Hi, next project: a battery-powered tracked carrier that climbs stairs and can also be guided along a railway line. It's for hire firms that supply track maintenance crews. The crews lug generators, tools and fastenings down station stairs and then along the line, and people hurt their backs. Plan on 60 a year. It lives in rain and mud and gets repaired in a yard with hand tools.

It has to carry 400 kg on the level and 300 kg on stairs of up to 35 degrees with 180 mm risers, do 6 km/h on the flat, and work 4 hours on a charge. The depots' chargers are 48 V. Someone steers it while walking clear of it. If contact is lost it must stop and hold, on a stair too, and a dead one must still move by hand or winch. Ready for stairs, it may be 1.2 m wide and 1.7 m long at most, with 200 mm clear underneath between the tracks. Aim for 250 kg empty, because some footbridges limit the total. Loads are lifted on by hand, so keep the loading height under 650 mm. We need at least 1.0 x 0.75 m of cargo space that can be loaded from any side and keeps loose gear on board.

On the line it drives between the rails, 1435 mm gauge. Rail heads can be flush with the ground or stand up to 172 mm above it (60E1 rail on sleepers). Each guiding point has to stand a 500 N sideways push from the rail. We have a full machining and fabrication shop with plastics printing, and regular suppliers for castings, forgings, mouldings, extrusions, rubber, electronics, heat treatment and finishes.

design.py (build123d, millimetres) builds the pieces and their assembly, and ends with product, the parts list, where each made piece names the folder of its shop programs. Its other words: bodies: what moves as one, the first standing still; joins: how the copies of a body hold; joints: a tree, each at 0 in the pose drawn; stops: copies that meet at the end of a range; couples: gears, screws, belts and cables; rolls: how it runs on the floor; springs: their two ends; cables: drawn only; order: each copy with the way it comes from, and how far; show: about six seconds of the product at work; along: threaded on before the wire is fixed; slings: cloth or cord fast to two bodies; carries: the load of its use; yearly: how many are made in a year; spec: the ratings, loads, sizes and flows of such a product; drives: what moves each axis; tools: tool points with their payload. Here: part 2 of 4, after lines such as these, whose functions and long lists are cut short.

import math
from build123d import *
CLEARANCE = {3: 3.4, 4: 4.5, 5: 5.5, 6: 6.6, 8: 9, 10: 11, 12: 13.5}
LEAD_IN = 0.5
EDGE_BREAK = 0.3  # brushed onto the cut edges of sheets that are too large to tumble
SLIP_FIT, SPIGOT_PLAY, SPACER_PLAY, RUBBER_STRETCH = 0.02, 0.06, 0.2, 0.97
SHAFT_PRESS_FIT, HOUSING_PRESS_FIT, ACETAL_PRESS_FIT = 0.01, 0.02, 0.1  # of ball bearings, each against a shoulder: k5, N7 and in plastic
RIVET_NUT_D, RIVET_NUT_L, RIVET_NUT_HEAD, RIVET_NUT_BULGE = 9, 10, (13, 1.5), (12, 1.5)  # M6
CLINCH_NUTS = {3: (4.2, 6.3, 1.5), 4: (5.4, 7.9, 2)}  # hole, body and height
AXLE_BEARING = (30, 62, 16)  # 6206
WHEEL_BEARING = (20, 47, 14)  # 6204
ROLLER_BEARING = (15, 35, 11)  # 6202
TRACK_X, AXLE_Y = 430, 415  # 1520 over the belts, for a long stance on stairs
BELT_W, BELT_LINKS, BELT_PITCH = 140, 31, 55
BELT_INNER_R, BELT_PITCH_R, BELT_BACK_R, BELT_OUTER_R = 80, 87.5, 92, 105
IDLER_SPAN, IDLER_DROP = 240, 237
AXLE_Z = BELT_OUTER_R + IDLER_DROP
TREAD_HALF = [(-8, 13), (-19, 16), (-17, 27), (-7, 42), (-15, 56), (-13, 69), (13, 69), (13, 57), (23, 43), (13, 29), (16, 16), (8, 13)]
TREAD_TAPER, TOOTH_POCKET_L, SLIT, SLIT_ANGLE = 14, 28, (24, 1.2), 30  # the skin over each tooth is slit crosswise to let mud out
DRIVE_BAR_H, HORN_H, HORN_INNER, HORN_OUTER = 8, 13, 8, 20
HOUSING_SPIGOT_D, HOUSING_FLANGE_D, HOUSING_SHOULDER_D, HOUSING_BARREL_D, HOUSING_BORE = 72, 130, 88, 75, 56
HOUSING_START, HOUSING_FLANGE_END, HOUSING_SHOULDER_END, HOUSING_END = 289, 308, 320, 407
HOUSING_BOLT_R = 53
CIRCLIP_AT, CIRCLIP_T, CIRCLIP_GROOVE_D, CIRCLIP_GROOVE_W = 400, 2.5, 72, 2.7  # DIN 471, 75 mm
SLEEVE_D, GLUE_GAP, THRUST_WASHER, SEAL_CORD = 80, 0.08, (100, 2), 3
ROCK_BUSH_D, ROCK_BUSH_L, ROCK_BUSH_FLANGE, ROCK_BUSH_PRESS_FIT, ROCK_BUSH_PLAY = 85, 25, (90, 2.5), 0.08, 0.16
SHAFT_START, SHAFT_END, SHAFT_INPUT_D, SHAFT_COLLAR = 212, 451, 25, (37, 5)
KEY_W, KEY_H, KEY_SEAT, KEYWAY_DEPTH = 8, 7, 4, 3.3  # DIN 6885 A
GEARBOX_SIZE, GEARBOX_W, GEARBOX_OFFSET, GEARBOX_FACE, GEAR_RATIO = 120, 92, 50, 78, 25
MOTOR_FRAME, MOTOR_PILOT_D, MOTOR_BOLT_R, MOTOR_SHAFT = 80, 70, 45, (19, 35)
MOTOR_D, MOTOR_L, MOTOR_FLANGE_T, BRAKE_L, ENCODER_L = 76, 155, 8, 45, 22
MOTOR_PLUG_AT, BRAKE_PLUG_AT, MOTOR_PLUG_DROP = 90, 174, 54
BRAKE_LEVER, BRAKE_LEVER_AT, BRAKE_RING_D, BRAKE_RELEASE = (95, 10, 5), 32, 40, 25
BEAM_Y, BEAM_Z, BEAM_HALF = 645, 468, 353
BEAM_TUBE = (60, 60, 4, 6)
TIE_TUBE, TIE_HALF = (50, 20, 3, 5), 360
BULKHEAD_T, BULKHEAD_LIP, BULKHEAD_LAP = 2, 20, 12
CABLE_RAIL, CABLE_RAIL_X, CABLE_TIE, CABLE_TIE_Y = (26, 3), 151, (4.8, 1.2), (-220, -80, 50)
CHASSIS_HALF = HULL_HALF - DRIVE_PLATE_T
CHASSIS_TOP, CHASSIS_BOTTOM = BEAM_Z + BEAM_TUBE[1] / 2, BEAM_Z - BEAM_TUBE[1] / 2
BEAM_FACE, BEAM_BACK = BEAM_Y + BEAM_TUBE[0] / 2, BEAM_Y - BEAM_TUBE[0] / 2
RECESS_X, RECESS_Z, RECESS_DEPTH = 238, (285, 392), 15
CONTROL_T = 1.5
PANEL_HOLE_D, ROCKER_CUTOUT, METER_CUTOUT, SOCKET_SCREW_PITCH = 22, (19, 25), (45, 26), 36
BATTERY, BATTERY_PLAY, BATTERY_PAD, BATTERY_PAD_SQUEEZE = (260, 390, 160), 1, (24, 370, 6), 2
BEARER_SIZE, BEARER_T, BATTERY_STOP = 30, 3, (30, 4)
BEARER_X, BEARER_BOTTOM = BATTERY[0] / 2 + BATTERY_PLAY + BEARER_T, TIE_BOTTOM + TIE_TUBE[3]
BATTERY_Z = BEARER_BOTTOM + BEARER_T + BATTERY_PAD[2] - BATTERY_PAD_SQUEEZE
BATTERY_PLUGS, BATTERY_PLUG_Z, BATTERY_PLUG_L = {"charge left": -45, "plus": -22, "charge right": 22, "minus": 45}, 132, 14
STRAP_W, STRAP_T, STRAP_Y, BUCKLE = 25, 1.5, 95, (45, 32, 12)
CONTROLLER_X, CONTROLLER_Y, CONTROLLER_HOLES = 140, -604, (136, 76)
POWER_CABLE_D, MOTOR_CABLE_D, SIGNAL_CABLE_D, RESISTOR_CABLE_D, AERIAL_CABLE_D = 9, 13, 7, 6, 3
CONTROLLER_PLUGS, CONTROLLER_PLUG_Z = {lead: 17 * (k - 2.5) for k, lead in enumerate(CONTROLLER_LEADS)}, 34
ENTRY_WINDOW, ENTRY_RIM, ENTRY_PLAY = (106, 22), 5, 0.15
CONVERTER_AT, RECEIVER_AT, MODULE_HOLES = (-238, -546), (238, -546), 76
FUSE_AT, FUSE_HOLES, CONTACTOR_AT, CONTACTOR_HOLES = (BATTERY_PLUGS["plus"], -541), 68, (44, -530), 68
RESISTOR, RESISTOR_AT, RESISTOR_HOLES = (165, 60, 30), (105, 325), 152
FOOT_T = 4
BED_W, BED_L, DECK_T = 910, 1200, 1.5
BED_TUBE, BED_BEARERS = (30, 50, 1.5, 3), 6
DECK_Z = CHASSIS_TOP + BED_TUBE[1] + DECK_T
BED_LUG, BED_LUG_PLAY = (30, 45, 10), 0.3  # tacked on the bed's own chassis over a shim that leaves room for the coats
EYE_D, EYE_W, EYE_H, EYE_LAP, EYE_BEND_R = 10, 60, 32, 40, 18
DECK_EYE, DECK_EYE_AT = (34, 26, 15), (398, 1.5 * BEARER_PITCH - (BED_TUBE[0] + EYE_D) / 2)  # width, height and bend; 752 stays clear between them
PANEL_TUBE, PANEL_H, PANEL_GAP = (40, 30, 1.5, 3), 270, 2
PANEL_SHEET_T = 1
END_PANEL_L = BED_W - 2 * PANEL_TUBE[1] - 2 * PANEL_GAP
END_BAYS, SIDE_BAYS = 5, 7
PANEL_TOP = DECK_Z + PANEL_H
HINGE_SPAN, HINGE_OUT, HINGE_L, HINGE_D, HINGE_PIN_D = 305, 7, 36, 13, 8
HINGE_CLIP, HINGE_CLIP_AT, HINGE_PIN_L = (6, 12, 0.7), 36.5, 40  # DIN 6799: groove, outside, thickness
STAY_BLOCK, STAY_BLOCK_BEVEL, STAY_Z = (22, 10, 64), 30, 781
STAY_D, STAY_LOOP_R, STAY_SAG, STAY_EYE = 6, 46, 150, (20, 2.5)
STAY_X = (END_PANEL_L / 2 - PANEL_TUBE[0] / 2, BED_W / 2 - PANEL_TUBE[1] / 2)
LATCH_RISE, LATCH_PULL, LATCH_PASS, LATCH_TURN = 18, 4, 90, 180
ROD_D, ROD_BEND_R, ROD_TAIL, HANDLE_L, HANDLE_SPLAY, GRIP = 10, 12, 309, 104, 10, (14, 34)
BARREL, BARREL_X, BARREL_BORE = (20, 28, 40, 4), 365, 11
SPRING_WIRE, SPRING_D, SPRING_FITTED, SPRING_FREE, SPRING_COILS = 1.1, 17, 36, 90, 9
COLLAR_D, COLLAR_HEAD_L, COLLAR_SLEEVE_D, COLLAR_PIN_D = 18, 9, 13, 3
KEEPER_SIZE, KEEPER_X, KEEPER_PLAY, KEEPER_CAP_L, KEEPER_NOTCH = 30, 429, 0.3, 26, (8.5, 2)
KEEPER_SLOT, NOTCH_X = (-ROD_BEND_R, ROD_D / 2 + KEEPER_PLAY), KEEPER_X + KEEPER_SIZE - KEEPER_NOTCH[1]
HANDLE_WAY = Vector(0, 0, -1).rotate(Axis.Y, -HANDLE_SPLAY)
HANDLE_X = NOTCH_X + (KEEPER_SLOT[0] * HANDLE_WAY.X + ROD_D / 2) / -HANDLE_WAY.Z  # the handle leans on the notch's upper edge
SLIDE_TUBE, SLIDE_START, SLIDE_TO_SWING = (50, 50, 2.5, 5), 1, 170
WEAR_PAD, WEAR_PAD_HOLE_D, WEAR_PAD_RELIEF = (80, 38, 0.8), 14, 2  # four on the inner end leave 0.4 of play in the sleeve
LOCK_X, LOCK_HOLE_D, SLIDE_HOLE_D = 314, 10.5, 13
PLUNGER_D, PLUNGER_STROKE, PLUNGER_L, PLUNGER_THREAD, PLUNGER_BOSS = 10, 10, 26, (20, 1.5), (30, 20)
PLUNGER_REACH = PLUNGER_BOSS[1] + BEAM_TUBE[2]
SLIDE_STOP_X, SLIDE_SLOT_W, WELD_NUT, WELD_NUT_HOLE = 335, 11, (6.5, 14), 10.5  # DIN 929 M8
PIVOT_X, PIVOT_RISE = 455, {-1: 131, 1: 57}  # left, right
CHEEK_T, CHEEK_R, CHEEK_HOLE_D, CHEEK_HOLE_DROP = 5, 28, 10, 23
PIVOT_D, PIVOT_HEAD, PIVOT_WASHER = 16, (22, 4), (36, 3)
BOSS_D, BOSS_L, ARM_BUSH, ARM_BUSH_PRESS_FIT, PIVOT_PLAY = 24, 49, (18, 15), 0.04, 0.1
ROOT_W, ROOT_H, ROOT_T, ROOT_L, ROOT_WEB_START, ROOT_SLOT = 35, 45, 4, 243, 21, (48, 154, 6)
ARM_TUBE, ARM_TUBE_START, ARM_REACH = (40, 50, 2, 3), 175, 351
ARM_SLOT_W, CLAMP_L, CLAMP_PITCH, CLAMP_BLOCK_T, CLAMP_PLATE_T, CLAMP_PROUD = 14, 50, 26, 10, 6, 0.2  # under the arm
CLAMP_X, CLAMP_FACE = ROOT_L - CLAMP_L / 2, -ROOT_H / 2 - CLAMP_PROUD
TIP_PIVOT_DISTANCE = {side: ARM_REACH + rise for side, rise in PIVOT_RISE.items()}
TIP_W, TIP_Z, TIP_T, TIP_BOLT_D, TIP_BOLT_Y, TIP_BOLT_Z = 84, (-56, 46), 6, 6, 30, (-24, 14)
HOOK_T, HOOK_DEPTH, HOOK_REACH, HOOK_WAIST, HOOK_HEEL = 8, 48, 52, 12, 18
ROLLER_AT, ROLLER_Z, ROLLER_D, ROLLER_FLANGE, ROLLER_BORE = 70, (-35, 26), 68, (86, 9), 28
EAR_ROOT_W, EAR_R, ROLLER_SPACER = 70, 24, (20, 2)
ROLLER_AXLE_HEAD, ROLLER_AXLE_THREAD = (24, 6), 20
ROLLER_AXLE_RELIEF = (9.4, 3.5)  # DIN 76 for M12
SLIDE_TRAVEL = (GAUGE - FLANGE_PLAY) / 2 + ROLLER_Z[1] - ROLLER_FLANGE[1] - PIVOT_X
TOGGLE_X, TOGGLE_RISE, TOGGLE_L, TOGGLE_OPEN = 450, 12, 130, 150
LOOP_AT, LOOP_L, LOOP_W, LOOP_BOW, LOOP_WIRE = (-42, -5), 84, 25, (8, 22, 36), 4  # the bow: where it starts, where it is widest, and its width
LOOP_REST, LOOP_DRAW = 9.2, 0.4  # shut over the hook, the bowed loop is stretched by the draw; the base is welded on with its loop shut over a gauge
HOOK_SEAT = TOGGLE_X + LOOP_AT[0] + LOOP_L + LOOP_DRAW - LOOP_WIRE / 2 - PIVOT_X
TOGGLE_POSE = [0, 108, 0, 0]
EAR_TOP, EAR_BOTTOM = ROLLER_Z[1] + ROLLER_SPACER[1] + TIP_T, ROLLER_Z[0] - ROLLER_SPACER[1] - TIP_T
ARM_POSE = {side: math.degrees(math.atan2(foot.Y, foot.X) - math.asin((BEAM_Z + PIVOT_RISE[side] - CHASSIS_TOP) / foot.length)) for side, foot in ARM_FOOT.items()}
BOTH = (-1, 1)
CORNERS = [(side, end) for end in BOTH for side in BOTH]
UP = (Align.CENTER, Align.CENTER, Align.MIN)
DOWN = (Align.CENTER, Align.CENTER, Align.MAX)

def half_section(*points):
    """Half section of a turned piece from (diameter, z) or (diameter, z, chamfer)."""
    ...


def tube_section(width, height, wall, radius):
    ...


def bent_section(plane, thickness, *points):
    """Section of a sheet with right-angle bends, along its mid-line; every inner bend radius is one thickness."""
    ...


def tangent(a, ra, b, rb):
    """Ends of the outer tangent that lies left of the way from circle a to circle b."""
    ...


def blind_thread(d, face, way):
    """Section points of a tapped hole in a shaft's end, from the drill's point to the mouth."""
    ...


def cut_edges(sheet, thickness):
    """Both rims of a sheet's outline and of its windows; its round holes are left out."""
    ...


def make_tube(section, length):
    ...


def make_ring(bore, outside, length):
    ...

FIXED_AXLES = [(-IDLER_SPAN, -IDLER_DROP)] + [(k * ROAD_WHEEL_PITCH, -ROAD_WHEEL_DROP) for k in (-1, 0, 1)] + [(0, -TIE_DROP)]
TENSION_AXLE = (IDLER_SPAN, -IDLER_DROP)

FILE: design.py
def belt_loop(radius):
    with BuildSketch() as sketch:
        Polygon((0, 0), (-IDLER_SPAN, -IDLER_DROP), (IDLER_SPAN, -IDLER_DROP), align=None)
        offset(amount=radius)
    return sketch.sketch


def belt_stations(phase):
    """One plane for each link on the pitch line: x along the belt, z out of the loop. Phase 0 is over a tooth."""
    line = belt_loop(BELT_PITCH_R).wire()
    start = line.param_at_point((0, BELT_PITCH_R))
    way = -1 if line.tangent_at(start).X > 0 else 1
    shares = [(start + way * (k + phase) / BELT_LINKS) % 1 for k in range(BELT_LINKS)]
    return [Plane(line @ u, x_dir=(line % u) * way, z_dir=((line % u) * way).rotate(Axis.Z, -90)) for u in shares]


def make_track_belt():
    inner, root = BELT_INNER_R - BELT_PITCH_R, BELT_INNER_R - BELT_PITCH_R - DRIVE_BAR_H
    with BuildPart() as link:
        with BuildSketch(Plane.XY.offset(1)):
            Polygon(*[(u, -w) for u, w in TREAD_HALF], *TREAD_HALF[::-1], align=None)
        extrude(amount=BELT_OUTER_R - BELT_PITCH_R - 1, dir=(0, 0, 1), taper=TREAD_TAPER)
    with BuildPart() as drive_bar:
        with BuildSketch(Plane.XZ):
            Polygon((-7, root), (7, root), (12, inner + 2), (-12, inner + 2), align=None)
        extrude(amount=HORN_INNER, both=True)
        with BuildSketch(Plane.XZ.offset(HORN_INNER), Plane.XZ.offset(-HORN_OUTER)):
            Polygon((-5, inner - HORN_H), (5, inner - HORN_H), (14, inner + 2), (-14, inner + 2), align=None)
        extrude(amount=HORN_OUTER - HORN_INNER)
    with BuildPart() as pocket:
        with Locations((0, 0, 1.5)):
            Box(TOOTH_POCKET_L, 2 * HORN_INNER, 12, align=DOWN)
        for way in BOTH:
            Box(*SLIT, 10, rotation=(0, 0, way * SLIT_ANGLE))
    with BuildPart() as part:
        extrude(belt_loop(BELT_BACK_R) - belt_loop(BELT_INNER_R), BELT_W / 2, both=True)
        with Locations(*belt_stations(0.5)):
            add([link.part, drive_bar.part])
        with Locations(*belt_stations(0)):
            add(pocket.part, mode=Mode.SUBTRACT)
        extrude(belt_loop(BELT_OUTER_R), BELT_W, both=True, mode=Mode.INTERSECT)
    return part.part


# ---------------------------------------------------------------- bed and panels


def make_bed_side():
    return make_tube(BED_TUBE, BED_L)


def make_bed_bearer():
    return make_tube(BED_TUBE, BED_W - 2 * BED_TUBE[0])


def make_deck(edge_break=EDGE_BREAK):
    with BuildPart() as part:
        with BuildSketch():
            RectangleRounded(BED_W, BED_L, 2)
            with Locations(*[(side * DECK_EYE_AT[0] + way * DECK_EYE[0] / 2, end * DECK_EYE_AT[1]) for side, end in CORNERS for way in BOTH]):
                Circle(EYE_D / 2 + 0.5, mode=Mode.SUBTRACT)
        extrude(amount=DECK_T)
        if edge_break:
            chamfer(cut_edges(part, DECK_T), edge_break)
    return part.part


def make_bed_lug():
    with BuildPart() as part:
        with BuildSketch() as sketch:
            with Locations((0, CHASSIS_TOP - BEAM_Z)):
                Rectangle(*BED_LUG[:2], align=(Align.CENTER, Align.MAX))
            fillet(sketch.vertices().group_by(Axis.Y)[0], 8)
            Circle(10 / 2, mode=Mode.SUBTRACT)
        extrude(amount=BED_LUG[2])
    return part.part


def make_lashing_eye(width=EYE_W, height=EYE_H, bend=EYE_BEND_R):
    with BuildPart() as part:
        with BuildLine(Plane.YZ) as path:
            FilletPolyline((-width / 2, EYE_LAP), (-width / 2, -height), (width / 2, -height), (width / 2, EYE_LAP), radius=bend)
        with BuildSketch(Plane.XY.offset(EYE_LAP)):
            with Locations((0, -width / 2)):
                Circle(EYE_D / 2)
        sweep(path=path.wire())
    return part.part


def make_deck_eye():
    """Stands up through the deck beside a bearer, for straps over low loads."""
    return make_lashing_eye(*DECK_EYE)


def make_mitred_tube(length, ends):
    """Panel tube whose long side, at +x, has that length."""
    with BuildPart() as part:
        extrude(tube_section(*PANEL_TUBE), length / 2, both=True)
        for end in ends:
            split(bisect_by=Plane((PANEL_TUBE[0] / 2, 0, end * length / 2), z_dir=(-1, 0, end)), keep=Keep.BOTTOM)
    return part.part


def make_side_top_rail():
    return make_mitred_tube(BED_L, BOTH)


def make_end_top_rail():
    return make_mitred_tube(END_PANEL_L, BOTH)


def make_corner_post():
    return make_mitred_tube(PANEL_H - PANEL_TUBE[0], [1])


def make_side_bottom_rail():
    return make_tube(PANEL_TUBE, BED_L)


def make_end_bottom_rail():
    return make_tube(PANEL_TUBE, END_PANEL_L)


def make_upright():
    return make_tube(PANEL_TUBE, PANEL_H - 2 * PANEL_TUBE[0])


def make_panel_sheet(length, edge_break=EDGE_BREAK):
    """Lines a panel's inner face, so that small gear can't drop through the frame."""
    with BuildPart() as part:
        with BuildSketch():
            RectangleRounded(length, PANEL_H - 2 * PANEL_TUBE[3], 3)
        extrude(amount=PANEL_SHEET_T)
        if edge_break:
            chamfer(cut_edges(part, PANEL_SHEET_T), edge_break)
    return part.part


def make_end_panel_sheet():
    return make_panel_sheet(END_PANEL_L - 2 * PANEL_GAP)


def make_side_panel_sheet():
    """Ends short of the end panels."""
    return make_panel_sheet(BED_L - 2 * (PANEL_TUBE[1] + PANEL_GAP))


def make_stay_block():
    width, thick, length = STAY_BLOCK
    bevel = thick * math.tan(math.radians(STAY_BLOCK_BEVEL))
    with BuildPart() as part:
        with BuildSketch(Plane.YZ):
            Polygon((-length / 2, 0), (length / 2, 0), (length / 2 - bevel, thick), (bevel - length / 2, thick), align=None)
        extrude(amount=width / 2, both=True)
        Cylinder(8 / 2, thick, align=UP, mode=Mode.SUBTRACT)
    return part.part


def make_latch_barrel():
    width, height, length, radius = BARREL
    with BuildPart() as part:
        with BuildSketch():
            with Locations((0, height / 2 - LATCH_RISE)):
                RectangleRounded(width, height, radius)
            Circle(BARREL_BORE / 2, mode=Mode.SUBTRACT)
        extrude(amount=length)
    return part.part


def make_latch_keeper(hand):
    """A C round the rod, open toward the bed. Its back holds the end panel and its cap guides the rod; the handle, drawn into the notch, holds the side panel."""
    size, (floor, roof), corner = KEEPER_SIZE, KEEPER_SLOT, (Align.MIN, Align.CENTER, Align.MIN)
    with BuildPart() as part:
        with Locations((KEEPER_X, 0, -LATCH_RISE)):
            Box(size, size, size, align=corner)
        with Locations((KEEPER_X, hand * (size - BARREL_BORE) / 2, floor)):
            Box(size, size, roof - floor, align=corner, mode=Mode.SUBTRACT)
        with Locations((KEEPER_X + KEEPER_CAP_L, 0, 0)):
            Box(size, size, size, align=corner, mode=Mode.SUBTRACT)
        with Locations((NOTCH_X, 0, -LATCH_RISE)):
            Box(size, KEEPER_NOTCH[0], size, align=corner, mode=Mode.SUBTRACT)
    return part.part


COLLAR_SEAT = BARREL_X - SPRING_FITTED
COLLAR_PIN_X = COLLAR_SEAT - COLLAR_HEAD_L / 2


def make_latch_rod():
    with BuildPart() as part:
        with BuildLine(Plane.XZ) as path:
            FilletPolyline((ROD_TAIL, 0), (HANDLE_X, 0), (HANDLE_X + HANDLE_L * HANDLE_WAY.X, HANDLE_L * HANDLE_WAY.Z), radius=ROD_BEND_R)
        with BuildSketch(Plane.YZ.offset(ROD_TAIL)):
            Circle(ROD_D / 2)
        sweep(path=path.wire())
        chamfer(part.faces().filter_by(GeomType.PLANE).edges(), LEAD_IN)
        with Locations((COLLAR_PIN_X, 0, 0)):
            Cylinder(COLLAR_PIN_D / 2, ROD_D, mode=Mode.SUBTRACT)
    return part.part


def make_spring_collar():
    """The spring's seat; its sleeve meets the barrel when the rod is pulled."""
    with BuildPart() as part:
        revolve(half_section(
            (ROD_D + SPACER_PLAY, -COLLAR_HEAD_L), (COLLAR_D, -COLLAR_HEAD_L, LEAD_IN), (COLLAR_D, 0), (COLLAR_SLEEVE_D, 0),
            (COLLAR_SLEEVE_D, SPRING_FITTED - LATCH_PULL), (ROD_D + SPACER_PLAY, SPRING_FITTED - LATCH_PULL)), Axis.Z)
        with Locations((0, 0, -COLLAR_HEAD_L / 2)):
            Cylinder(COLLAR_PIN_D / 2, COLLAR_D, rotation=(90, 0, 0), mode=Mode.SUBTRACT)
    return part.part


def make_latch_spring():
    return make_ring(SPRING_D - 2 * SPRING_WIRE, SPRING_D, SPRING_FITTED)


# ---------------------------------------------------------------- slides and guide arms

SLIDE_END, SLIDE_OUT_HOLE = PIVOT_X - CHEEK_R, LOCK_X - SLIDE_TRAVEL
SLIDE_SLOT = (SLIDE_STOP_X - SLIDE_TRAVEL + (SLIDE_SLOT_W - 8) / 2, SLIDE_STOP_X + 2)


def make_slide_tube():
    with BuildPart() as part:
        extrude(Plane.YZ.offset(SLIDE_START) * tube_section(*SLIDE_TUBE), SLIDE_END - SLIDE_START)
        with BuildSketch(Plane.XZ):
            with Locations((LOCK_X, 0)):
                Circle(SLIDE_HOLE_D / 2)
            with Locations((SLIDE_OUT_HOLE, 0)):
                Circle(LOCK_HOLE_D / 2)
        extrude(amount=SLIDE_TUBE[0], both=True, mode=Mode.SUBTRACT)
        with BuildSketch():
            with Locations(((SLIDE_SLOT[0] + SLIDE_SLOT[1]) / 2, 0)):
                SlotCenterToCenter(SLIDE_SLOT[1] - SLIDE_SLOT[0], SLIDE_SLOT_W)
        extrude(amount=-SLIDE_TUBE[1], mode=Mode.SUBTRACT)
    return part.part


def make_wear_pad():
    """The plunger passes its hole. Its notch stands back from the tube's slot, so that the stop screw strikes the tube."""
    length, width, thick = WEAR_PAD
    with BuildPart() as part:
        with BuildSketch():
            with Locations((SLIDE_START + length / 2, 0)):
                RectangleRounded(length, width, 3)
            with Locations((SLIDE_OUT_HOLE, 0)):
                Circle(WEAR_PAD_HOLE_D / 2, mode=Mode.SUBTRACT)
            with Locations((SLIDE_SLOT[0] - WEAR_PAD_RELIEF + length / 2, 0)):
                SlotCenterToCenter(length, SLIDE_SLOT_W + 1, mode=Mode.SUBTRACT)
        extrude(amount=thick)
    return part.part


def make_cheek(side):
    rise, half = PIVOT_RISE[side], BEAM_TUBE[1] / 2
    with BuildPart() as part:
        with BuildSketch() as sketch:
            Polygon((BEAM_HALF, -half), (PIVOT_X + CHEEK_R, -half), (PIVOT_X + CHEEK_R, rise), (PIVOT_X - CHEEK_R, rise), (PIVOT_X - CHEEK_R, half), (BEAM_HALF, half), align=None)
            fillet(sketch.vertices().group_by(Axis.X)[-1].sort_by(Axis.Y)[0], 3)
            with Locations((PIVOT_X, rise)):
                Circle(CHEEK_R)
                Circle(PIVOT_D / 2, mode=Mode.SUBTRACT)
            if side < 0:
                with Locations((PIVOT_X, rise - CHEEK_HOLE_DROP)):
                    Circle(CHEEK_HOLE_D / 2, mode=Mode.SUBTRACT)
        extrude(amount=CHEEK_T / 2, both=True)
    return part.part


def make_pivot_pin():
    half, d = BEAM_TUBE[0] / 2, PIVOT_D - PIVOT_PLAY
    with BuildPart() as part:
        revolve(half_section(
            (0, -half - PIVOT_HEAD[1]), (PIVOT_HEAD[0], -half - PIVOT_HEAD[1], LEAD_IN), (PIVOT_HEAD[0], -half), (d, -half), (d, half, LEAD_IN), *blind_thread(10, half, 1)[::-1]), Axis.Z)
    return part.part


def make_pivot_boss():
    seat = ARM_BUSH[0]
    with BuildPart() as part:
        revolve(half_section((seat, -BOSS_L / 2, LEAD_IN), (BOSS_D, -BOSS_L / 2), (BOSS_D, BOSS_L / 2), (seat, BOSS_L / 2, LEAD_IN)), Axis.Z)
    return part.part


def make_arm_root():
    """A channel, open below, with a round eye on each leg; x runs along the arm from the pivot."""
    t, half, top = ROOT_T, (ROOT_W - ROOT_T) / 2, (ROOT_H - ROOT_T) / 2
    with BuildPart() as part:
        extrude(bent_section(Plane.YZ.offset(ROOT_WEB_START), t, (-half, -ROOT_H / 2), (-half, top), (half, top), (half, -ROOT_H / 2)), ROOT_L - ROOT_WEB_START, dir=(1, 0, 0))
        with BuildSketch(*[Plane.XZ.offset(way * half) for way in BOTH]):
            Circle(ROOT_H / 2)
            with Locations((0, -ROOT_H / 2)):
                Rectangle(ROOT_WEB_START, ROOT_H - 3 * t, align=Align.MIN)
            with Locations((ROOT_WEB_START, ROOT_H / 2 - 3 * t)):
                Rectangle(t, 3 * t, align=(Align.MAX, Align.MIN), mode=Mode.SUBTRACT)
        extrude(amount=t / 2, both=True)
        with BuildSketch(Plane.XZ):
            Circle(BOSS_D / 2 + 0.2)
            with Locations(((ROOT_SLOT[0] + ROOT_SLOT[1]) / 2, 0)):
                SlotOverall(ROOT_SLOT[1] - ROOT_SLOT[0], ROOT_SLOT[2])
        extrude(amount=ROOT_W, both=True, mode=Mode.SUBTRACT)
    return part.part


ARM_SLOT_L = CLAMP_X + CLAMP_PITCH / 2 - BOSS_D / 2


def make_arm_tube(side):
    """Slides on the root; the hook and the clamp screws pass through the slot in its underside."""
    with BuildPart() as part:
        extrude(tube_section(*ARM_TUBE), TIP_PIVOT_DISTANCE[side] - ARM_TUBE_START)
        with BuildSketch(Plane.XZ):
            SlotCenterToCenter(2 * ARM_SLOT_L, ARM_SLOT_W, rotation=90)
        extrude(amount=ARM_TUBE[1], mode=Mode.SUBTRACT)
    return part.part


def make_clamp_block():
    """Fills the root's end, a little proud of its legs; the clamp plate squeezes the tube's lips against it."""
    with BuildPart() as part:
        Box(CLAMP_L, ROOT_W - 2 * ROOT_T, CLAMP_BLOCK_T, align=UP)
        with GridLocations(CLAMP_PITCH, 0, 2, 1):
            Hole(8 / 2)
    return part.part


def make_clamp_plate():
    with BuildPart() as part:
        with BuildSketch():
            RectangleRounded(CLAMP_L, ARM_TUBE[0] - 2, 4)
            with GridLocations(CLAMP_PITCH, 0, 2, 1):
                Circle(CLEARANCE[8] / 2, mode=Mode.SUBTRACT)
        extrude(amount=CLAMP_PLATE_T)
    return part.part


def make_arm_hook():
    """Its heel is welded between the root's legs. Swung down, its bar stops on both cheeks, and the draw latch's loop pulls it against them."""
    inner, waist, heel = ROOT_W / 2 - ROOT_T, HOOK_WAIST / 2, LEAD_IN - ROOT_H / 2
    half = [(inner, heel + HOOK_HEEL), (inner, heel), (waist, heel), (waist, -CHEEK_R)]
    bar = [(HOOK_REACH, -CHEEK_R), (HOOK_REACH, -HOOK_DEPTH), (-BEAM_TUBE[0] / 2, -HOOK_DEPTH), (-BEAM_TUBE[0] / 2, -CHEEK_R)]
    with BuildPart() as part:
        with BuildSketch() as sketch:
            Polygon(*[(-x, y) for x, y in half], *bar[::-1], *half[::-1], align=None)
            fillet([v for v in sketch.vertices() if abs(v.X) == waist or v.Y == -HOOK_DEPTH], 2)
            with Locations((BEAM_TUBE[0] / 2 + TOGGLE_RISE, -HOOK_DEPTH)):
                SlotOverall(2 * (HOOK_DEPTH - HOOK_SEAT), LOOP_WIRE + 2, rotation=90, mode=Mode.SUBTRACT)
        extrude(amount=HOOK_T / 2, both=True)
    return part.part


def make_tip_plate(hole=TIP_BOLT_D):
    with BuildPart() as part:
        with BuildSketch():
            with Locations((0, sum(TIP_Z) / 2)):
                RectangleRounded(TIP_W, TIP_Z[1] - TIP_Z[0], 3)
            with Locations(*[(way * TIP_BOLT_Y, z) for way in BOTH for z in TIP_BOLT_Z]):
                Circle(hole / 2, mode=Mode.SUBTRACT)
        extrude(amount=TIP_T)
    return part.part


def make_roller_base():
    return make_tip_plate(CLEARANCE[TIP_BOLT_D] + 0.4)


def make_roller_ear():
    reach = ROLLER_AT - 2 * TIP_T
    corner, touch = tangent((-reach, EAR_ROOT_W / 2), 0, (0, 0), EAR_R)
    with BuildPart() as part:
        with BuildSketch():
            Polygon((corner.X, -corner.Y), (touch.X, -touch.Y), touch, corner, align=None)
            Circle(EAR_R)
            Circle(ROLLER_BEARING[0] / 2 + 0.2, mode=Mode.SUBTRACT)
        extrude(amount=TIP_T)
    return part.part


def make_guide_roller():
    (low, high), seat, width = ROLLER_Z, ROLLER_BEARING[1] - HOUSING_PRESS_FIT, ROLLER_BEARING[2]
    with BuildPart() as part:
        revolve(half_section(
            (seat, low, LEAD_IN), (ROLLER_D, low, 1.5), (ROLLER_D, high - ROLLER_FLANGE[1] - 1), (ROLLER_FLANGE[0], high - ROLLER_FLANGE[1] + 1, 1.5), (ROLLER_FLANGE[0], high, 1.5),
            (seat, high, LEAD_IN), (seat, high - width), (ROLLER_BORE, high - width), (ROLLER_BORE, low + width), (seat, low + width)), Axis.Z)
    return part.part


ROLLER_AXLE_NECK = EAR_BOTTOM + ROLLER_AXLE_RELIEF[1] - 1


def make_roller_axle():
    d, (flats, height), (relief, width), neck = ROLLER_BEARING[0] - SLIP_FIT, ROLLER_AXLE_HEAD, ROLLER_AXLE_RELIEF, ROLLER_AXLE_NECK
    with BuildPart() as part:
        revolve(half_section(
            (0, EAR_TOP), (d, EAR_TOP), (d, neck, LEAD_IN), (relief, neck), (relief, neck - width), (12, neck - width),
            (12, EAR_BOTTOM - ROLLER_AXLE_THREAD, 1.2), (0, EAR_BOTTOM - ROLLER_AXLE_THREAD)), Axis.Z)
        extrude(hexagon(flats, Plane.XY.offset(EAR_TOP)), height)
    return part.part


def make_roller_spacer():
    return make_ring(ROLLER_BEARING[0] + SPACER_PLAY, *ROLLER_SPACER)


def make_roller_sleeve():
    return make_ring(ROLLER_BEARING[0] + SPACER_PLAY, ROLLER_SPACER[0], ROLLER_Z[1] - ROLLER_Z[0] - 2 * ROLLER_BEARING[2])


# ---------------------------------------------------------------- standard parts

ACROSS_FLATS = {6: 10, 8: 13, 10: 16, 12: 18}
HEX_KEY = {3: 2.5, 4: 3, 5: 4, 6: 5, 8: 6, 10: 8}


def hexagon(across_flats, plane=Plane.XY):
    with BuildSketch(plane) as sketch:
        RegularPolygon(across_flats / 2, 6, major_radius=False)
    return sketch.sketch


def make_cap_screw(d, length):
    head = {3: 5.5, 4: 7, 5: 8.5, 6: 10, 8: 13, 10: 16}[d]
    with BuildPart() as part:
        revolve(half_section((0, -length), (d, -length, 0.4), (d, 0), (head, 0), (head, d, d / 10), (0, d)), Axis.Z)
        extrude(hexagon(HEX_KEY[d], Plane.XY.offset(d)), -0.55 * d, mode=Mode.SUBTRACT)
    return part.part


def make_button_screw(d, length):
    head, height = 1.75 * d, 0.55 * d
    with BuildPart() as part:
        revolve(half_section((0, -length), (d, -length, 0.4), (d, 0), (head, 0), (head, 0.15 * height), (0.9 * head, 0.4 * height), (0.7 * head, 0.75 * height), (0.45 * head, height), (0, height)), Axis.Z)
        extrude(hexagon(0.6 * d, Plane.XY.offset(height)), -0.6 * height, mode=Mode.SUBTRACT)
    return part.part


def make_hex_bolt(d, length):
    with BuildPart() as part:
        revolve(half_section((0, -length), (d, -length, 0.6), (d, 0), (0, 0)), Axis.Z)
        extrude(hexagon(ACROSS_FLATS[d]), {6: 4, 8: 5.3, 10: 6.4, 12: 7.5}[d])
    return part.part


def make_nut(d, height, across_flats=None):
    with BuildPart() as part:
        extrude(hexagon(across_flats or ACROSS_FLATS[d]), height)
        Hole(d / 2)
    return part.part


def make_rivet_nut():
    """As set, with its bulge behind the tube's wall; the origin lies under its head."""
    (head, height), (bulge, fold), d, wall = RIVET_NUT_HEAD, RIVET_NUT_BULGE, RIVET_NUT_D, TIE_TUBE[2]
    with BuildPart() as part:
        revolve(half_section(
            (6, -RIVET_NUT_L), (d, -RIVET_NUT_L, LEAD_IN), (d, -wall - fold), (bulge, -wall - fold, LEAD_IN), (bulge, -wall), (d, -wall),
            (d, 0), (head, 0), (head, height), (7, height), (7, -wall - 1), (6, -wall - 1)), Axis.Z)
    return part.part


def make_clinch_nut(d):
    hole, body, height = CLINCH_NUTS[d]
    with BuildPart() as part:
        revolve(half_section((d, -0.9), (hole, -0.9), (hole, 0), (body, 0), (body, height), (d, height)), Axis.Z)
    return part.part


def make_e_clip():
    groove, outside, thick = HINGE_CLIP
    with BuildPart() as part:
        with BuildSketch():
            Circle(outside / 2)
            Circle(groove / 2, mode=Mode.SUBTRACT)
            Rectangle(outside, 0.85 * groove, align=(Align.MIN, Align.CENTER), mode=Mode.SUBTRACT)
        extrude(amount=thick)
    return part.part


def make_o_ring(bore, cord):
    with BuildPart() as part:
        Torus((bore + cord) / 2, cord / 2)
    return part.part


NIPPLE_THREAD_L = 5.5


def make_grease_nipple():
    with BuildPart() as part:
        revolve(half_section((2, -NIPPLE_THREAD_L), (6, -NIPPLE_THREAD_L, 0.4), (6, 3), (4.5, 5), (4.5, 6), (6.5, 7.5), (6.5, 8.5), (4, 10.5), (2, 10.5)), Axis.Z)
        extrude(hexagon(7), 3)
    return part.part


def make_cable_tie():
    """Round a cable rail and the cables that lie on it; the origin is the middle of the rail."""
    (width, thick), height = CABLE_TIE, CABLE_RAIL[1] + MOTOR_CABLE_D
    with BuildPart() as part:
        with BuildSketch():
            with Locations((0, MOTOR_CABLE_D / 2)):
                RectangleRounded(CABLE_RAIL[0] + 2 * thick, height + 2 * thick, thick)
                Rectangle(CABLE_RAIL[0], height, mode=Mode.SUBTRACT)
        extrude(amount=width / 2, both=True)
    return part.part


def make_bearing_rings(bore, outside, width):
    parting = bore + 0.32 * (outside - bore)
    with BuildPart() as inner:
        revolve(half_section((bore, 0, LEAD_IN), (parting, 0), (parting, width), (bore, width, LEAD_IN)), Axis.Z)
    with BuildPart() as outer:
        revolve(half_section((parting + 0.6, 0), (outside, 0, LEAD_IN), (outside, width, LEAD_IN), (parting + 0.6, width)), Axis.Z)
    return inner.part, outer.part


def make_key(length):
    with BuildPart() as part:
        with BuildSketch(Plane.YZ):
            SlotOverall(length, KEY_W, rotation=90)
        extrude(amount=KEY_H)
    return part.part


def make_circlip():
    with BuildPart() as part:
        with BuildSketch():
            with Locations((0, 1.5)):
                Circle(CIRCLIP_GROOVE_D / 2 + 5.5)
            Circle(CIRCLIP_GROOVE_D / 2, mode=Mode.SUBTRACT)
            Rectangle(6, CIRCLIP_GROOVE_D, align=(Align.CENTER, Align.MAX), mode=Mode.SUBTRACT)
        extrude(amount=CIRCLIP_T)
    return part.part


def make_rocking_bush():
    with BuildPart() as part:
        Cylinder(ROCK_BUSH_FLANGE[0] / 2, ROCK_BUSH_FLANGE[1], align=UP)
        Cylinder(ROCK_BUSH_D / 2, ROCK_BUSH_L, align=UP)
        with Locations(Plane.YX):
            CounterSinkHole(SLEEVE_D / 2, SLEEVE_D / 2 + LEAD_IN, counter_sink_angle=90)
    return part.part


def make_spring_pin(d, length):
    with BuildPart() as part:
        with BuildSketch():
            Circle(d / 2)
            Circle(0.3 * d, mode=Mode.SUBTRACT)
            Rectangle(d, 0.1 * d, align=(Align.MIN, Align.CENTER), mode=Mode.SUBTRACT)
        extrude(amount=length)
    return part.part


# ---------------------------------------------------------------- bought units

GEAR_WHEEL_R, PINION_R, PINION_NECK, HOLLOW_SHAFT_D, GEARBOX_RECESS = 40, 16, (14, 16), 40, 9

def make_gearbox():
    input_plane = Plane.YZ * Pos(GEARBOX_OFFSET, 0)
    with BuildPart() as part:
        with BuildSketch():
            RectangleRounded(GEARBOX_SIZE, GEARBOX_SIZE, 14)
        extrude(amount=GEARBOX_W / 2, both=True)
        with Locations(input_plane):
            Cylinder(32, GEARBOX_SIZE)
            Cylinder(30, GEARBOX_FACE, align=UP)
        with BuildSketch(Plane.YZ.offset(GEARBOX_FACE)):
            with Locations((GEARBOX_OFFSET, 0)):
                RectangleRounded(MOTOR_FRAME, MOTOR_FRAME, 6)
        extrude(amount=-14)
        with Locations(*[(-GEARBOX_SIZE / 2, -20, z) for z in (-24, -12, 0, 12, 24)]):
            Box(8, 50, 6, mode=Mode.SUBTRACT)
        Cylinder(GEAR_WHEEL_R + 3, 34, mode=Mode.SUBTRACT)
        Cylinder(HOLLOW_SHAFT_D / 2 + 0.05, GEARBOX_W, mode=Mode.SUBTRACT)
        with Locations(input_plane * Pos(0, 0, GEARBOX_FACE)):
            Cylinder(PINION_NECK[0] + 0.05, PINION_NECK[1], align=DOWN, mode=Mode.SUBTRACT)
            with Locations((0, 0, 0.1 - PINION_NECK[1])):
                Cylinder(PINION_R + 0.05, GEARBOX_FACE + 24.2, align=DOWN, mode=Mode.SUBTRACT)
            Cylinder(MOTOR_PILOT_D / 2 + 0.02, 4, align=DOWN, mode=Mode.SUBTRACT)
            with PolarLocations(MOTOR_BOLT_R, 4, 45):
                Cylinder(5 / 2, 14, align=DOWN, mode=Mode.SUBTRACT)
        with Locations(Plane.XY.offset(GEARBOX_W / 2), Plane.YX.offset(GEARBOX_W / 2)):
            Cylinder(HOUSING_SPIGOT_D / 2, GEARBOX_RECESS, align=DOWN, mode=Mode.SUBTRACT)
            with PolarLocations(HOUSING_BOLT_R, 4, 45):
                Cylinder(10 / 2, 24, align=DOWN, mode=Mode.SUBTRACT)
    return part.part


def make_gearbox_output():
    length = GEARBOX_W - 2 * GEARBOX_RECESS
    with BuildPart() as part:
        Cylinder(HOLLOW_SHAFT_D / 2, length)
        Cylinder(GEAR_WHEEL_R, 33.8)
        Torus(GEARBOX_OFFSET, PINION_R + 0.3, mode=Mode.SUBTRACT)
        Hole(SHAFT_INPUT_D / 2)
        Box(SHAFT_INPUT_D / 2 + KEYWAY_DEPTH, KEY_W, length, align=(Align.MIN, Align.CENTER, Align.CENTER), mode=Mode.SUBTRACT)
    return part.part


def make_gearbox_input():
    """z runs along the motor from its flange."""
    with BuildPart() as part:
        with Locations((0, 0, -5)):
            Cylinder(PINION_NECK[0], PINION_NECK[1], align=DOWN)
        with Locations((0, 0, -PINION_NECK[1])):
            Cylinder(PINION_R, GEARBOX_FACE + 24, align=DOWN)
        Cylinder(MOTOR_SHAFT[0] / 2 + 0.01, MOTOR_SHAFT[1] + 2, align=DOWN, mode=Mode.SUBTRACT)
        Box(MOTOR_SHAFT[0] / 2 + 2.8, 6, MOTOR_SHAFT[1] + 2, align=(Align.MIN, Align.CENTER, Align.MAX), mode=Mode.SUBTRACT)
    return part.part


ROTOR_D, ROTOR_Z, ROTOR_TAIL_D = 46, (22, MOTOR_L - 21), 12


def make_motor():
    with BuildPart() as part:
        with BuildSketch():
            RectangleRounded(MOTOR_FRAME, MOTOR_FRAME, 6)
            with PolarLocations(MOTOR_BOLT_R, 4, 45):
                Circle(CLEARANCE[5] / 2, mode=Mode.SUBTRACT)
        extrude(amount=MOTOR_FLANGE_T)
        Cylinder(MOTOR_PILOT_D / 2, 3, align=DOWN)
        Cylinder(MOTOR_D / 2, MOTOR_L, align=UP)
        with Locations((0, -MOTOR_PLUG_DROP, MOTOR_PLUG_AT)):
            Box(24, 20, 24, align=(Align.CENTER, Align.MIN, Align.CENTER))
        revolve(half_section(
            (0, -3), (MOTOR_SHAFT[0] + 0.1, -3), (MOTOR_SHAFT[0] + 0.1, ROTOR_Z[0] - 0.1), (ROTOR_D + 1, ROTOR_Z[0] - 0.1), (ROTOR_D + 1, ROTOR_Z[1] + 0.1),
            (ROTOR_TAIL_D + 0.1, ROTOR_Z[1] + 0.1), (ROTOR_TAIL_D + 0.1, MOTOR_L), (0, MOTOR_L)), Axis.Z, mode=Mode.SUBTRACT)
    return part.part


def make_motor_rotor():
    """Keyed shaft, magnet core, brake disc and encoder disc."""
    d, length = MOTOR_SHAFT
    with BuildPart() as part:
        with Locations((0, 0, -length)):
            Cylinder(d / 2, length + ROTOR_Z[0], align=UP)
            Box(d / 2 + 2.5, 6, 28, align=(Align.MIN, Align.CENTER, Align.MIN))
        with Locations((0, 0, ROTOR_Z[0])):
            Cylinder(ROTOR_D / 2, ROTOR_Z[1] - ROTOR_Z[0], align=UP)
        Cylinder(ROTOR_TAIL_D / 2, MOTOR_L + BRAKE_L + 10, align=UP)
        with Locations((0, 0, MOTOR_L + 5)):
            Cylinder(29, 6, align=UP)
        with Locations((0, 0, MOTOR_L + BRAKE_L + 8)):
            Cylinder(18, 2, align=UP)
    return part.part


def make_motor_brake():
    with BuildPart() as part:
        revolve(half_section((ROTOR_TAIL_D + 2, 0), (MOTOR_D - 4, 0), (MOTOR_D - 4, BRAKE_L, 2), (ROTOR_TAIL_D + 2, BRAKE_L), (ROTOR_TAIL_D + 2, 11.2), (60, 11.2), (60, 4.8), (ROTOR_TAIL_D + 2, 4.8)), Axis.Z)
        with Locations((0, -MOTOR_PLUG_DROP, BRAKE_PLUG_AT - MOTOR_L)):
            Box(16, 20, 14, align=(Align.CENTER, Align.MIN, Align.CENTER))
        with BuildSketch(Plane.XY.offset(BRAKE_LEVER_AT - 0.1)):
            length, width, thick = BRAKE_LEVER
            Polygon((0, -width / 2), (length, -width / 2), *[Vector(x, width / 2).rotate(Axis.Z, BRAKE_RELEASE) for x in (length, 0)], align=None)
            mirror(about=Plane.YZ)
            Circle(BRAKE_RING_D / 2 + 0.1)
        extrude(amount=thick + 0.2, mode=Mode.SUBTRACT)
    return part.part


def make_brake_lever():
    """A cam ring that lifts the brake's armature; it latches at both ends of its window."""
    length, width, thick = BRAKE_LEVER
    with BuildPart() as part:
        with BuildSketch():
            with Locations((length / 2, 0)):
                SlotOverall(length, width)
            Circle(BRAKE_RING_D / 2)
            Circle(ROTOR_TAIL_D / 2 + 2, mode=Mode.SUBTRACT)
        extrude(amount=thick)
    return part.part


def make_motor_encoder():
    with BuildPart() as part:
        revolve(half_section((40, 0), (52, 0), (52, ENCODER_L, 3), (0, ENCODER_L), (0, 13), (40, 13)), Axis.Z)
    return part.part


def make_battery():
    with BuildPart() as part:
        with BuildSketch():
            RectangleRounded(*BATTERY[:2], 10)
        extrude(amount=BATTERY[2])
        chamfer(part.faces().filter_by(Axis.Z).edges(), 3)
        with Locations(*[(x, -BATTERY[1] / 2, BATTERY_PLUG_Z) for x in BATTERY_PLUGS.values()]):
            Box(20, 2 * BATTERY_PLUG_L, 18)
        with Locations((0, -BATTERY[1] / 3, BATTERY[2]), (0, BATTERY[1] / 3, BATTERY[2])):
            Box(100, 30, 24, mode=Mode.SUBTRACT)
    return part.part


def make_battery_strap():
    """Webbing round the battery and both bearers, with its buckle on top."""
    top, half = BATTERY_Z + BATTERY[2], BATTERY[0] / 2
    side = [(BEARER_X, BEARER_BOTTOM), (BEARER_X, BEARER_BOTTOM + BEARER_SIZE), (half, top - 3), (half - 3, top)]
    with BuildPart() as part:
        with BuildSketch(Plane.XZ):
            load = Polygon(*side, *[(-x, z) for x, z in side[::-1]], align=None)
            offset(amount=STRAP_T)
            add(load, mode=Mode.SUBTRACT)
        extrude(amount=STRAP_W / 2, both=True)
        with Locations((0, 0, top)):
            Box(*BUCKLE, align=UP)
    return part.part


def make_cable_entry(ways):
    """A split frame with rubber inserts that seal and grip the cables; each way is (place, diameter). Its barb catches behind the bulkhead."""
    (length, width), rim = ENTRY_WINDOW, 2 * ENTRY_RIM
    with BuildPart() as part:
        with BuildSketch():
            RectangleRounded(length + rim, width + rim, 6)
        extrude(amount=5)
        with BuildSketch():
            RectangleRounded(length - 2 * ENTRY_PLAY, width - 2 * ENTRY_PLAY, 4)
        extrude(amount=-BULKHEAD_T - 4)
        with BuildSketch(Plane.YZ):
            Polygon((-width / 2 - 0.4, -BULKHEAD_T), (1 - width / 2, -BULKHEAD_T - 4), (width / 2 - 1, -BULKHEAD_T - 4), (width / 2 + 0.4, -BULKHEAD_T), align=None)
        extrude(amount=length / 4, both=True)
        for x, d in ways:
            with Locations((x, 0)):
                Hole(d / 2)
    return part.part


def foot(length, width, pitch_x, pitch_y=0):
    with BuildSketch() as sketch:
        RectangleRounded(length, width, 3)
        with GridLocations(pitch_x, pitch_y, 2, 2 if pitch_y else 1):
            Circle(CLEARANCE[4] / 2, mode=Mode.SUBTRACT)
    return sketch.sketch


def make_braking_resistor():
    length, width, height = RESISTOR
    with BuildPart() as part:
        extrude(foot(length, width - 10, RESISTOR_HOLES), FOOT_T)
        Box(length - 26, width, height, align=UP)
        with Locations((0, 0, height)):
            with GridLocations(0, 10, 1, 4):
                Box(length, 5, 3, align=DOWN, mode=Mode.SUBTRACT)
            Box(16, 14, 16)
    return part.part


CONTROLLER_BODY, CONTROLLER_PLUS_Y, CONTROLLER_CONTROL_Y = (122, 90, 52), 24, -30


def make_motor_controller():
    with BuildPart() as part:
        extrude(foot(148, 96, *CONTROLLER_HOLES), FOOT_T)
        Box(*CONTROLLER_BODY, align=UP)
        with Locations((0, 0, CONTROLLER_BODY[2])):
            with GridLocations(10, 0, 11, 1):
                Box(6, CONTROLLER_BODY[1], 8, align=DOWN, mode=Mode.SUBTRACT)
        with Locations(*[(x, CONTROLLER_BODY[1] / 2, CONTROLLER_PLUG_Z) for x in CONTROLLER_PLUGS.values()]):
            Box(16, 16, 14)
        with Locations((0, CONTROLLER_CONTROL_Y, CONTROLLER_BODY[2])):
            Box(26, 12, 16)
        with Locations((0, CONTROLLER_PLUS_Y, CONTROLLER_BODY[2])):
            Box(16, 16, 16)
        with Locations((0, 0, CONTROLLER_BODY[2] - 14)):
            Box(CONTROLLER_BODY[0] + 10, 12, 8)
    return part.part


MODULE_BODY, MODULE_PLUGS, MODULE_PLUG_Z = (62, 36, 16), 40, 22


def make_module():
    """Potted case of the converter and of the receiver, with two sockets on its top."""
    with BuildPart() as part:
        extrude(foot(88, MODULE_BODY[1], MODULE_HOLES), FOOT_T)
        Box(*MODULE_BODY, align=UP)
        with GridLocations(MODULE_PLUGS, 0, 2, 1):
            Box(10, 14, MODULE_PLUG_Z, align=UP)
    return part.part


FUSE_STUDS, FUSE_H, CONTACTOR_STUDS, CONTACTOR_H = 36, 34, 24, 66


def make_fuse_holder():
    with BuildPart() as part:
        extrude(foot(80, 26, FUSE_HOLES), FOOT_T)
        Box(54, 26, 20, align=UP)
        Box(20, 16, 27, align=UP)
        with GridLocations(FUSE_STUDS, 0, 2, 1):
            Cylinder(5, FUSE_H, align=UP)
    return part.part


def make_contactor():
    with BuildPart() as part:
        extrude(foot(80, 24, CONTACTOR_HOLES), FOOT_T)
        Cylinder(27, CONTACTOR_H - 12, align=UP)
        with GridLocations(CONTACTOR_STUDS, 0, 2, 1):
            Cylinder(5, CONTACTOR_H, align=UP)
        with Locations((0, -18, 0)):
            Box(12, 8, CONTACTOR_H - 6, align=UP)
    return part.part


SWITCH_DEPTH = 26


def make_stop_button():
    with BuildPart() as part:
        revolve(half_section(
            (0, -SWITCH_DEPTH), (19, -SWITCH_DEPTH), (19, -12), (PANEL_HOLE_D, -12), (PANEL_HOLE_D, 0), (28, 0), (28, 6, 1), (18, 6), (18, 12), (30, 12),
            (30, 21, 3), (18, 22.5), (17, 21.5), (14, 21.5), (13, 23), (0, 23.5)), Axis.Z)
    return part.part


def make_snap_in(cutout, bezel, rocker):
    """A panel unit whose two barbs catch behind the plate."""
    with BuildPart() as part:
        Box(cutout[0] - 0.3, cutout[1] - 0.3, SWITCH_DEPTH, align=DOWN)
        with BuildSketch():
            RectangleRounded(*bezel, 1.5)
        extrude(amount=2.5)
        with BuildSketch(Plane.YZ):
            Polygon((-cutout[1] / 2 - 0.4, -CONTROL_T), (-cutout[1] / 2 + 0.15, -8), (cutout[1] / 2 - 0.15, -8), (cutout[1] / 2 + 0.4, -CONTROL_T), align=None)
        extrude(amount=4, both=True)
        if rocker:
            with BuildSketch(Plane.YZ):
                Polygon((-10, 2), (10, 2), (10, 8), (0, 4.5), (-10, 3.5), align=None)
            extrude(amount=7.5, both=True)
        else:
            with Locations((0, 0, 2.5)):
                Box(bezel[0] - 9, bezel[1] - 9, 1, align=DOWN, mode=Mode.SUBTRACT)
    return part.part


def make_charge_socket():
    with BuildPart() as part:
        with BuildSketch():
            SlotOverall(SOCKET_SCREW_PITCH + 10, 14)
            Circle(PANEL_HOLE_D / 2 + 2)
            with GridLocations(SOCKET_SCREW_PITCH, 0, 2, 1):
                Circle(CLEARANCE[3] / 2, mode=Mode.SUBTRACT)
        extrude(amount=2.5)
        Cylinder(PANEL_HOLE_D / 2, SWITCH_DEPTH, align=DOWN)
        with BuildSketch():
            RectangleRounded(26, 21, 8)
        extrude(amount=7)
    return part.part


def make_antenna():
    with BuildPart() as part:
        revolve(half_section((0, -10), (6, -10), (6, 0), (14, 0), (14, 14, 1), (10, 16), (8, 85, 2), (0, 85)), Axis.Z)
    return part.part


def make_hinge_half(fixed):
    """Weld-on hinge whose pin goes through the eye and takes a clip; x along the pin, y outward, z up."""
    start, way = (-HINGE_L, -1) if fixed else (0, 1)
    with BuildPart() as part:
        with BuildSketch(Plane.YZ.offset(start)):
            Circle(HINGE_D / 2)
            Polygon((-HINGE_OUT, way * 3), (0, 0), (3 - HINGE_OUT, way * 12), (3 - HINGE_OUT, way * (44 if fixed else 34)), (-HINGE_OUT, way * (44 if fixed else 34)), align=None)
        extrude(amount=HINGE_L)
        with BuildSketch(Plane.YZ):
            Circle(HINGE_PIN_D / 2 + (0 if fixed else 0.1))
        extrude(amount=HINGE_PIN_L, mode=Mode.ADD if fixed else Mode.SUBTRACT)
        if fixed:
            with Locations(Plane.YZ.offset(HINGE_CLIP_AT)):
                add(make_ring(HINGE_CLIP[0], HINGE_D, HINGE_CLIP[2] + 0.05), mode=Mode.SUBTRACT)
    return part.part


def make_stay():
    """Coated wire rope with a swaged eye at each end; the origin lies between the eyes."""
    half, centre = (STAY_X[1] - STAY_X[0]) / 2, (0, STAY_LOOP_R - STAY_SAG)
    eye, touch = tangent((half, 0), 0, centre, STAY_LOOP_R)
    down = (touch - eye).normalized()
    start, lift = eye + down * 14, STAY_D / 2 + 2
    with BuildPart() as part:
        with BuildLine(Plane.XY.offset(lift)) as path:
            Line(start, touch)
            ThreePointArc(touch, (0, -STAY_SAG), (-touch.X, touch.Y))
            Line((-touch.X, touch.Y), (-start.X, start.Y))
        with Locations(Plane(eye + down * 10 + (0, 0, lift), z_dir=down)):
            Cylinder(lift - 0.5, 18, align=UP)
        with BuildSketch():
            with Locations(eye):
                Circle(STAY_EYE[0] / 2)
                Rectangle(18, 8, rotation=math.degrees(math.atan2(down.Y, down.X)), align=(Align.MIN, Align.CENTER))
                Circle(8.4 / 2, mode=Mode.SUBTRACT)
        extrude(amount=STAY_EYE[1])
        mirror(about=Plane.YZ)
        with BuildSketch(Plane(start + (0, 0, lift), z_dir=down)):
            Circle(STAY_D / 2)
        sweep(path=path.wire())
    return part.part


def make_latch_grip():
    with BuildPart() as part:
        revolve(half_section((0, -2), (GRIP[0], -2, 1.5), (GRIP[0], GRIP[1] - 2), (RUBBER_STRETCH * ROD_D, GRIP[1] - 2), (RUBBER_STRETCH * ROD_D, 0), (0, 0)), Axis.Z)
    return part.part


def make_plunger_body():
    """The origin lies on the shoulder that bears on the boss."""
    wall, room = PLUNGER_REACH, 8 + PLUNGER_STROKE
    with BuildPart() as part:
        extrude(hexagon(24), 10)
        revolve(half_section((0, -wall), (PLUNGER_THREAD[0], -wall, LEAD_IN), (PLUNGER_THREAD[0], PLUNGER_L, 1), (0, PLUNGER_L)), Axis.Z)
        revolve(half_section((0, -wall), (PLUNGER_D + 0.1, -wall), (PLUNGER_D + 0.1, 3), (14.1, 3), (14.1, room), (7.1, room), (7.1, PLUNGER_L), (0, PLUNGER_L)), Axis.Z, mode=Mode.SUBTRACT)
    return part.part


def make_plunger_pin():
    tip, knob = 0.5 - PLUNGER_REACH - PLUNGER_STROKE, PLUNGER_L
    with BuildPart() as part:
        revolve(half_section(
            (0, tip), (PLUNGER_D, tip, 1), (PLUNGER_D, 4), (14, 4), (14, 8), (7, 8), (7, knob), (18, knob), (16, knob + 12), (30, knob + 16), (30, knob + 22, 2), (0, knob + 22)), Axis.Z)
    return part.part


def make_toggle_base():
    """The origin lies on the lever's pivot."""
    with BuildPart() as part:
        with Locations((-15, 0, -TOGGLE_RISE)):
            Box(66, 23, 3, align=UP)
        with BuildSketch(Plane.XZ):
            Polygon((-26, -TOGGLE_RISE), (18, -TOGGLE_RISE), (7, 7), (-7, 7), align=None)
        extrude(amount=11.5, both=True)
        Box(80, 16.4, 2 * TOGGLE_RISE - 6, mode=Mode.SUBTRACT)
        Cylinder(3, 23, rotation=(90, 0, 0))
        with BuildSketch(Plane.XZ):
            lip = [Vector(x, 6).rotate(Axis.Z, -TOGGLE_OPEN) for x in (-14, -22)]
            Polygon((lip[0].X, -TOGGLE_RISE), (18, -TOGGLE_RISE), *lip[::-1], align=None)
        extrude(amount=8.2, both=True)
    return part.part


def make_toggle_lever():
    with BuildPart() as part:
        with BuildSketch(Plane.XZ):
            Polygon((0, -6), (0, 6), (-TOGGLE_L, 6), (-TOGGLE_L, 1), (-60, 3 - TOGGLE_RISE), (-30, 3 - TOGGLE_RISE), align=None)
            Circle(6)
            Circle(3.1, mode=Mode.SUBTRACT)
            with Locations(LOOP_AT):
                Circle(LOOP_WIRE / 2 + 0.1, mode=Mode.SUBTRACT)
        extrude(amount=8, both=True)
        with BuildSketch():
            Polygon((6, -8), (6, 8), (-70, 8), (-TOGGLE_L, 4), (-TOGGLE_L, -4), (-70, -8), align=None)
        extrude(amount=TOGGLE_RISE, both=True, mode=Mode.INTERSECT)
    return part.part


def make_toggle_loop():
    start, widest, width = LOOP_BOW
    with BuildPart() as part:
        with BuildLine() as path:
            FilletPolyline((0, 0), (0, LOOP_W / 2), (-start, LOOP_W / 2), (-widest, width / 2), (-LOOP_L, LOOP_W / 2), (-LOOP_L, 0), radius=(4, 8, 16, 9))
        with BuildSketch(Plane.XZ):
            Circle(LOOP_WIRE / 2)
        sweep(path=path.wire())
        mirror(about=Plane.XZ)
    return part.part


# ---------------------------------------------------------------- places


def place(origin, z_dir, x_dir=None):
    return Plane(origin, x_dir=x_dir, z_dir=z_dir).location


def along_x(y, z):
    """For a tube that lies across the vehicle with its height upright."""
    return place((0, y, z), (1, 0, 0), (0, 1, 0))


def along_y(x, z):
    return place((x, 0, z), (0, -1, 0), (1, 0, 0))


def bolt_circle(radius, count, start):
    return [Rot(0, 0, start + k * 360 / count) * Pos(radius, 0) for k in range(count)]


def both_faces(z):
    """Two places at that distance each side of the middle, z pointing outward."""
    return [Rot(180, 0, 0) * Pos(0, 0, z), Pos(0, 0, z)]


AXLES = [place((0, end * AXLE_Y, AXLE_Z), (side, 0, 0), (0, side, 0)) for side, end in CORNERS]
TRACKS = [axle * Pos(0, 0, TRACK_X) for axle in AXLES]
GEARBOX_X = CHASSIS_HALF - GEARBOX_W / 2
GEARBOXES = [place((side * GEARBOX_X, end * AXLE_Y, AXLE_Z), (-end, 0, 0), (0, -end, 0)) for side, end in CORNERS]
MOTORS = [place((side * GEARBOX_X, end * (AXLE_Y - GEARBOX_FACE), AXLE_Z + GEARBOX_OFFSET), (0, -end, 0), (end, 0, 0)) for side, end in CORNERS]
BRAKE_LEVERS = [motor * Pos(0, 0, MOTOR_L + BRAKE_LEVER_AT) * Rot(0, 0, 90 - 90 * side * end) for motor, (side, end) in zip(MOTORS, CORNERS)]
WHEELS = [TENSION_AXLE] + FIXED_AXLES[:4]
SLIDES = [place((0, end * BEAM_Y, BEAM_Z), (0, 0, 1), (side, 0, 0)) for side, end in CORNERS]
PLUNGERS = [place((side * LOCK_X, end * (BEAM_BACK - PLUNGER_BOSS[1]), BEAM_Z), (0, -end, 0)) for side, end in CORNERS]
PIVOTS = [place((side * PIVOT_X, end * BEAM_Y, BEAM_Z + PIVOT_RISE[side]), (0, end, 0), (1, 0, 0)) for side, end in CORNERS]
ARMS = [place(pivot.position, (0, 0, 1), (-side, 0, 0)) * Rot(0, -ARM_POSE[side], 0) for pivot, (side, end) in zip(PIVOTS, CORNERS)]
TIPS = [arm * place((TIP_PIVOT_DISTANCE[side], 0, 0), (1, 0, 0), (0, 1, 0)) for arm, (side, end) in zip(ARMS, CORNERS)]
ROLLERS = [arm * Pos(TIP_PIVOT_DISTANCE[side] + ROLLER_AT, 0, 0) for arm, (side, end) in zip(ARMS, CORNERS)]
TOGGLES = [place((side * TOGGLE_X, end * (BEAM_FACE + TOGGLE_RISE), BEAM_Z), (0, end, 0), (side, 0, 0)) for side, end in CORNERS]
LEVERS = [toggle * Rot(0, angle, 0) for toggle, angle in zip(TOGGLES, TOGGLE_POSE)]
LOOPS = [lever * Pos(LOOP_AT[0], 0, LOOP_AT[1]) * Rot(0, LOOP_REST, 0) for lever in LEVERS]
LATCHES = [place((0, end * (BED_L - PANEL_TUBE[1]) / 2, PANEL_TOP + LATCH_RISE), (0, 0, 1), (side, 0, 0)) for side, end in CORNERS]
ON_ROD = place((0, 0, 0), (1, 0, 0), (0, 1, 0))
CONTROL_FACE = place((0, RECESS_DEPTH - BEAM_FACE, 0), (0, -1, 0), (1, 0, 0))
STAY_FACE = BED_L / 2 + STAY_BLOCK[1]

# Panels in the order front, rear, left, right: x along, y outward, z up from the deck
PANEL_NAMES = ["front panel", "rear panel", "left panel", "right panel"]
PANEL_OUT = [(0, -1, 0), (0, 1, 0), (-1, 0, 0), (1, 0, 0)]
PANEL_SIZES = [(END_PANEL_L, END_BAYS, BED_L)] * 2 + [(BED_L, SIDE_BAYS, BED_W)] * 2
PANELS = [place((0, 0, DECK_Z), (0, 0, 1), (out[1], -out[0], 0)) * Pos(0, (across - PANEL_TUBE[1]) / 2, 0) for out, (_, _, across) in zip(PANEL_OUT, PANEL_SIZES)]
TOP_RAIL = place((0, 0, PANEL_H - PANEL_TUBE[0] / 2), (1, 0, 0), (0, 0, 1))
BOTTOM_RAIL = place((0, 0, PANEL_TUBE[0] / 2), (1, 0, 0), (0, 0, 1))
PANEL_INSIDE = place((0, -PANEL_TUBE[1] / 2, PANEL_H / 2), (0, -1, 0), (1, 0, 0))
POSTS = [panel * Rot(0, 0, turn) * Pos((length - PANEL_TUBE[0]) / 2, 0, (PANEL_H + PANEL_TUBE[0]) / 2) for panel, (length, _, _) in zip(PANELS, PANEL_SIZES) for turn in (0, 180)]
UPRIGHTS = [panel * Pos((k / bays - 0.5) * (length - PANEL_TUBE[0]), 0, PANEL_H / 2) for panel, (length, bays, _) in zip(PANELS, PANEL_SIZES) for k in range(1, bays)]
HINGES = [panel * Pos(way * HINGE_SPAN, PANEL_TUBE[1] / 2 + HINGE_OUT, 0) for panel in PANELS for way in BOTH]
STAY_SEATS = [place((side * x, end * BED_L / 2, STAY_Z), (0, end, 0), (-end, 0, 0)) for side, end in CORNERS for x in STAY_X]


def on_control_plates(spot):
    return [CONTROL_FACE * Pos(side * spot[0], spot[1]) for side in BOTH]


def copies(piece, places):
    return [spot * piece for spot in places]


def within(frames, *spots):
    return [frame * spot for frame in frames for spot in spots]


def at_z(*heights):
    return [Pos(0, 0, z) for z in heights]


# ---------------------------------------------------------------- assembly

if __name__ == "__main__":
    axle_inner, axle_outer = make_bearing_rings(*AXLE_BEARING)
    wheel_inner, wheel_outer = make_bearing_rings(*WHEEL_BEARING)
    roller_inner, roller_outer = make_bearing_rings(*ROLLER_BEARING)
    axle_seats = within(AXLES, *at_z(HOUSING_START, HOUSING_END - AXLE_BEARING[2]))
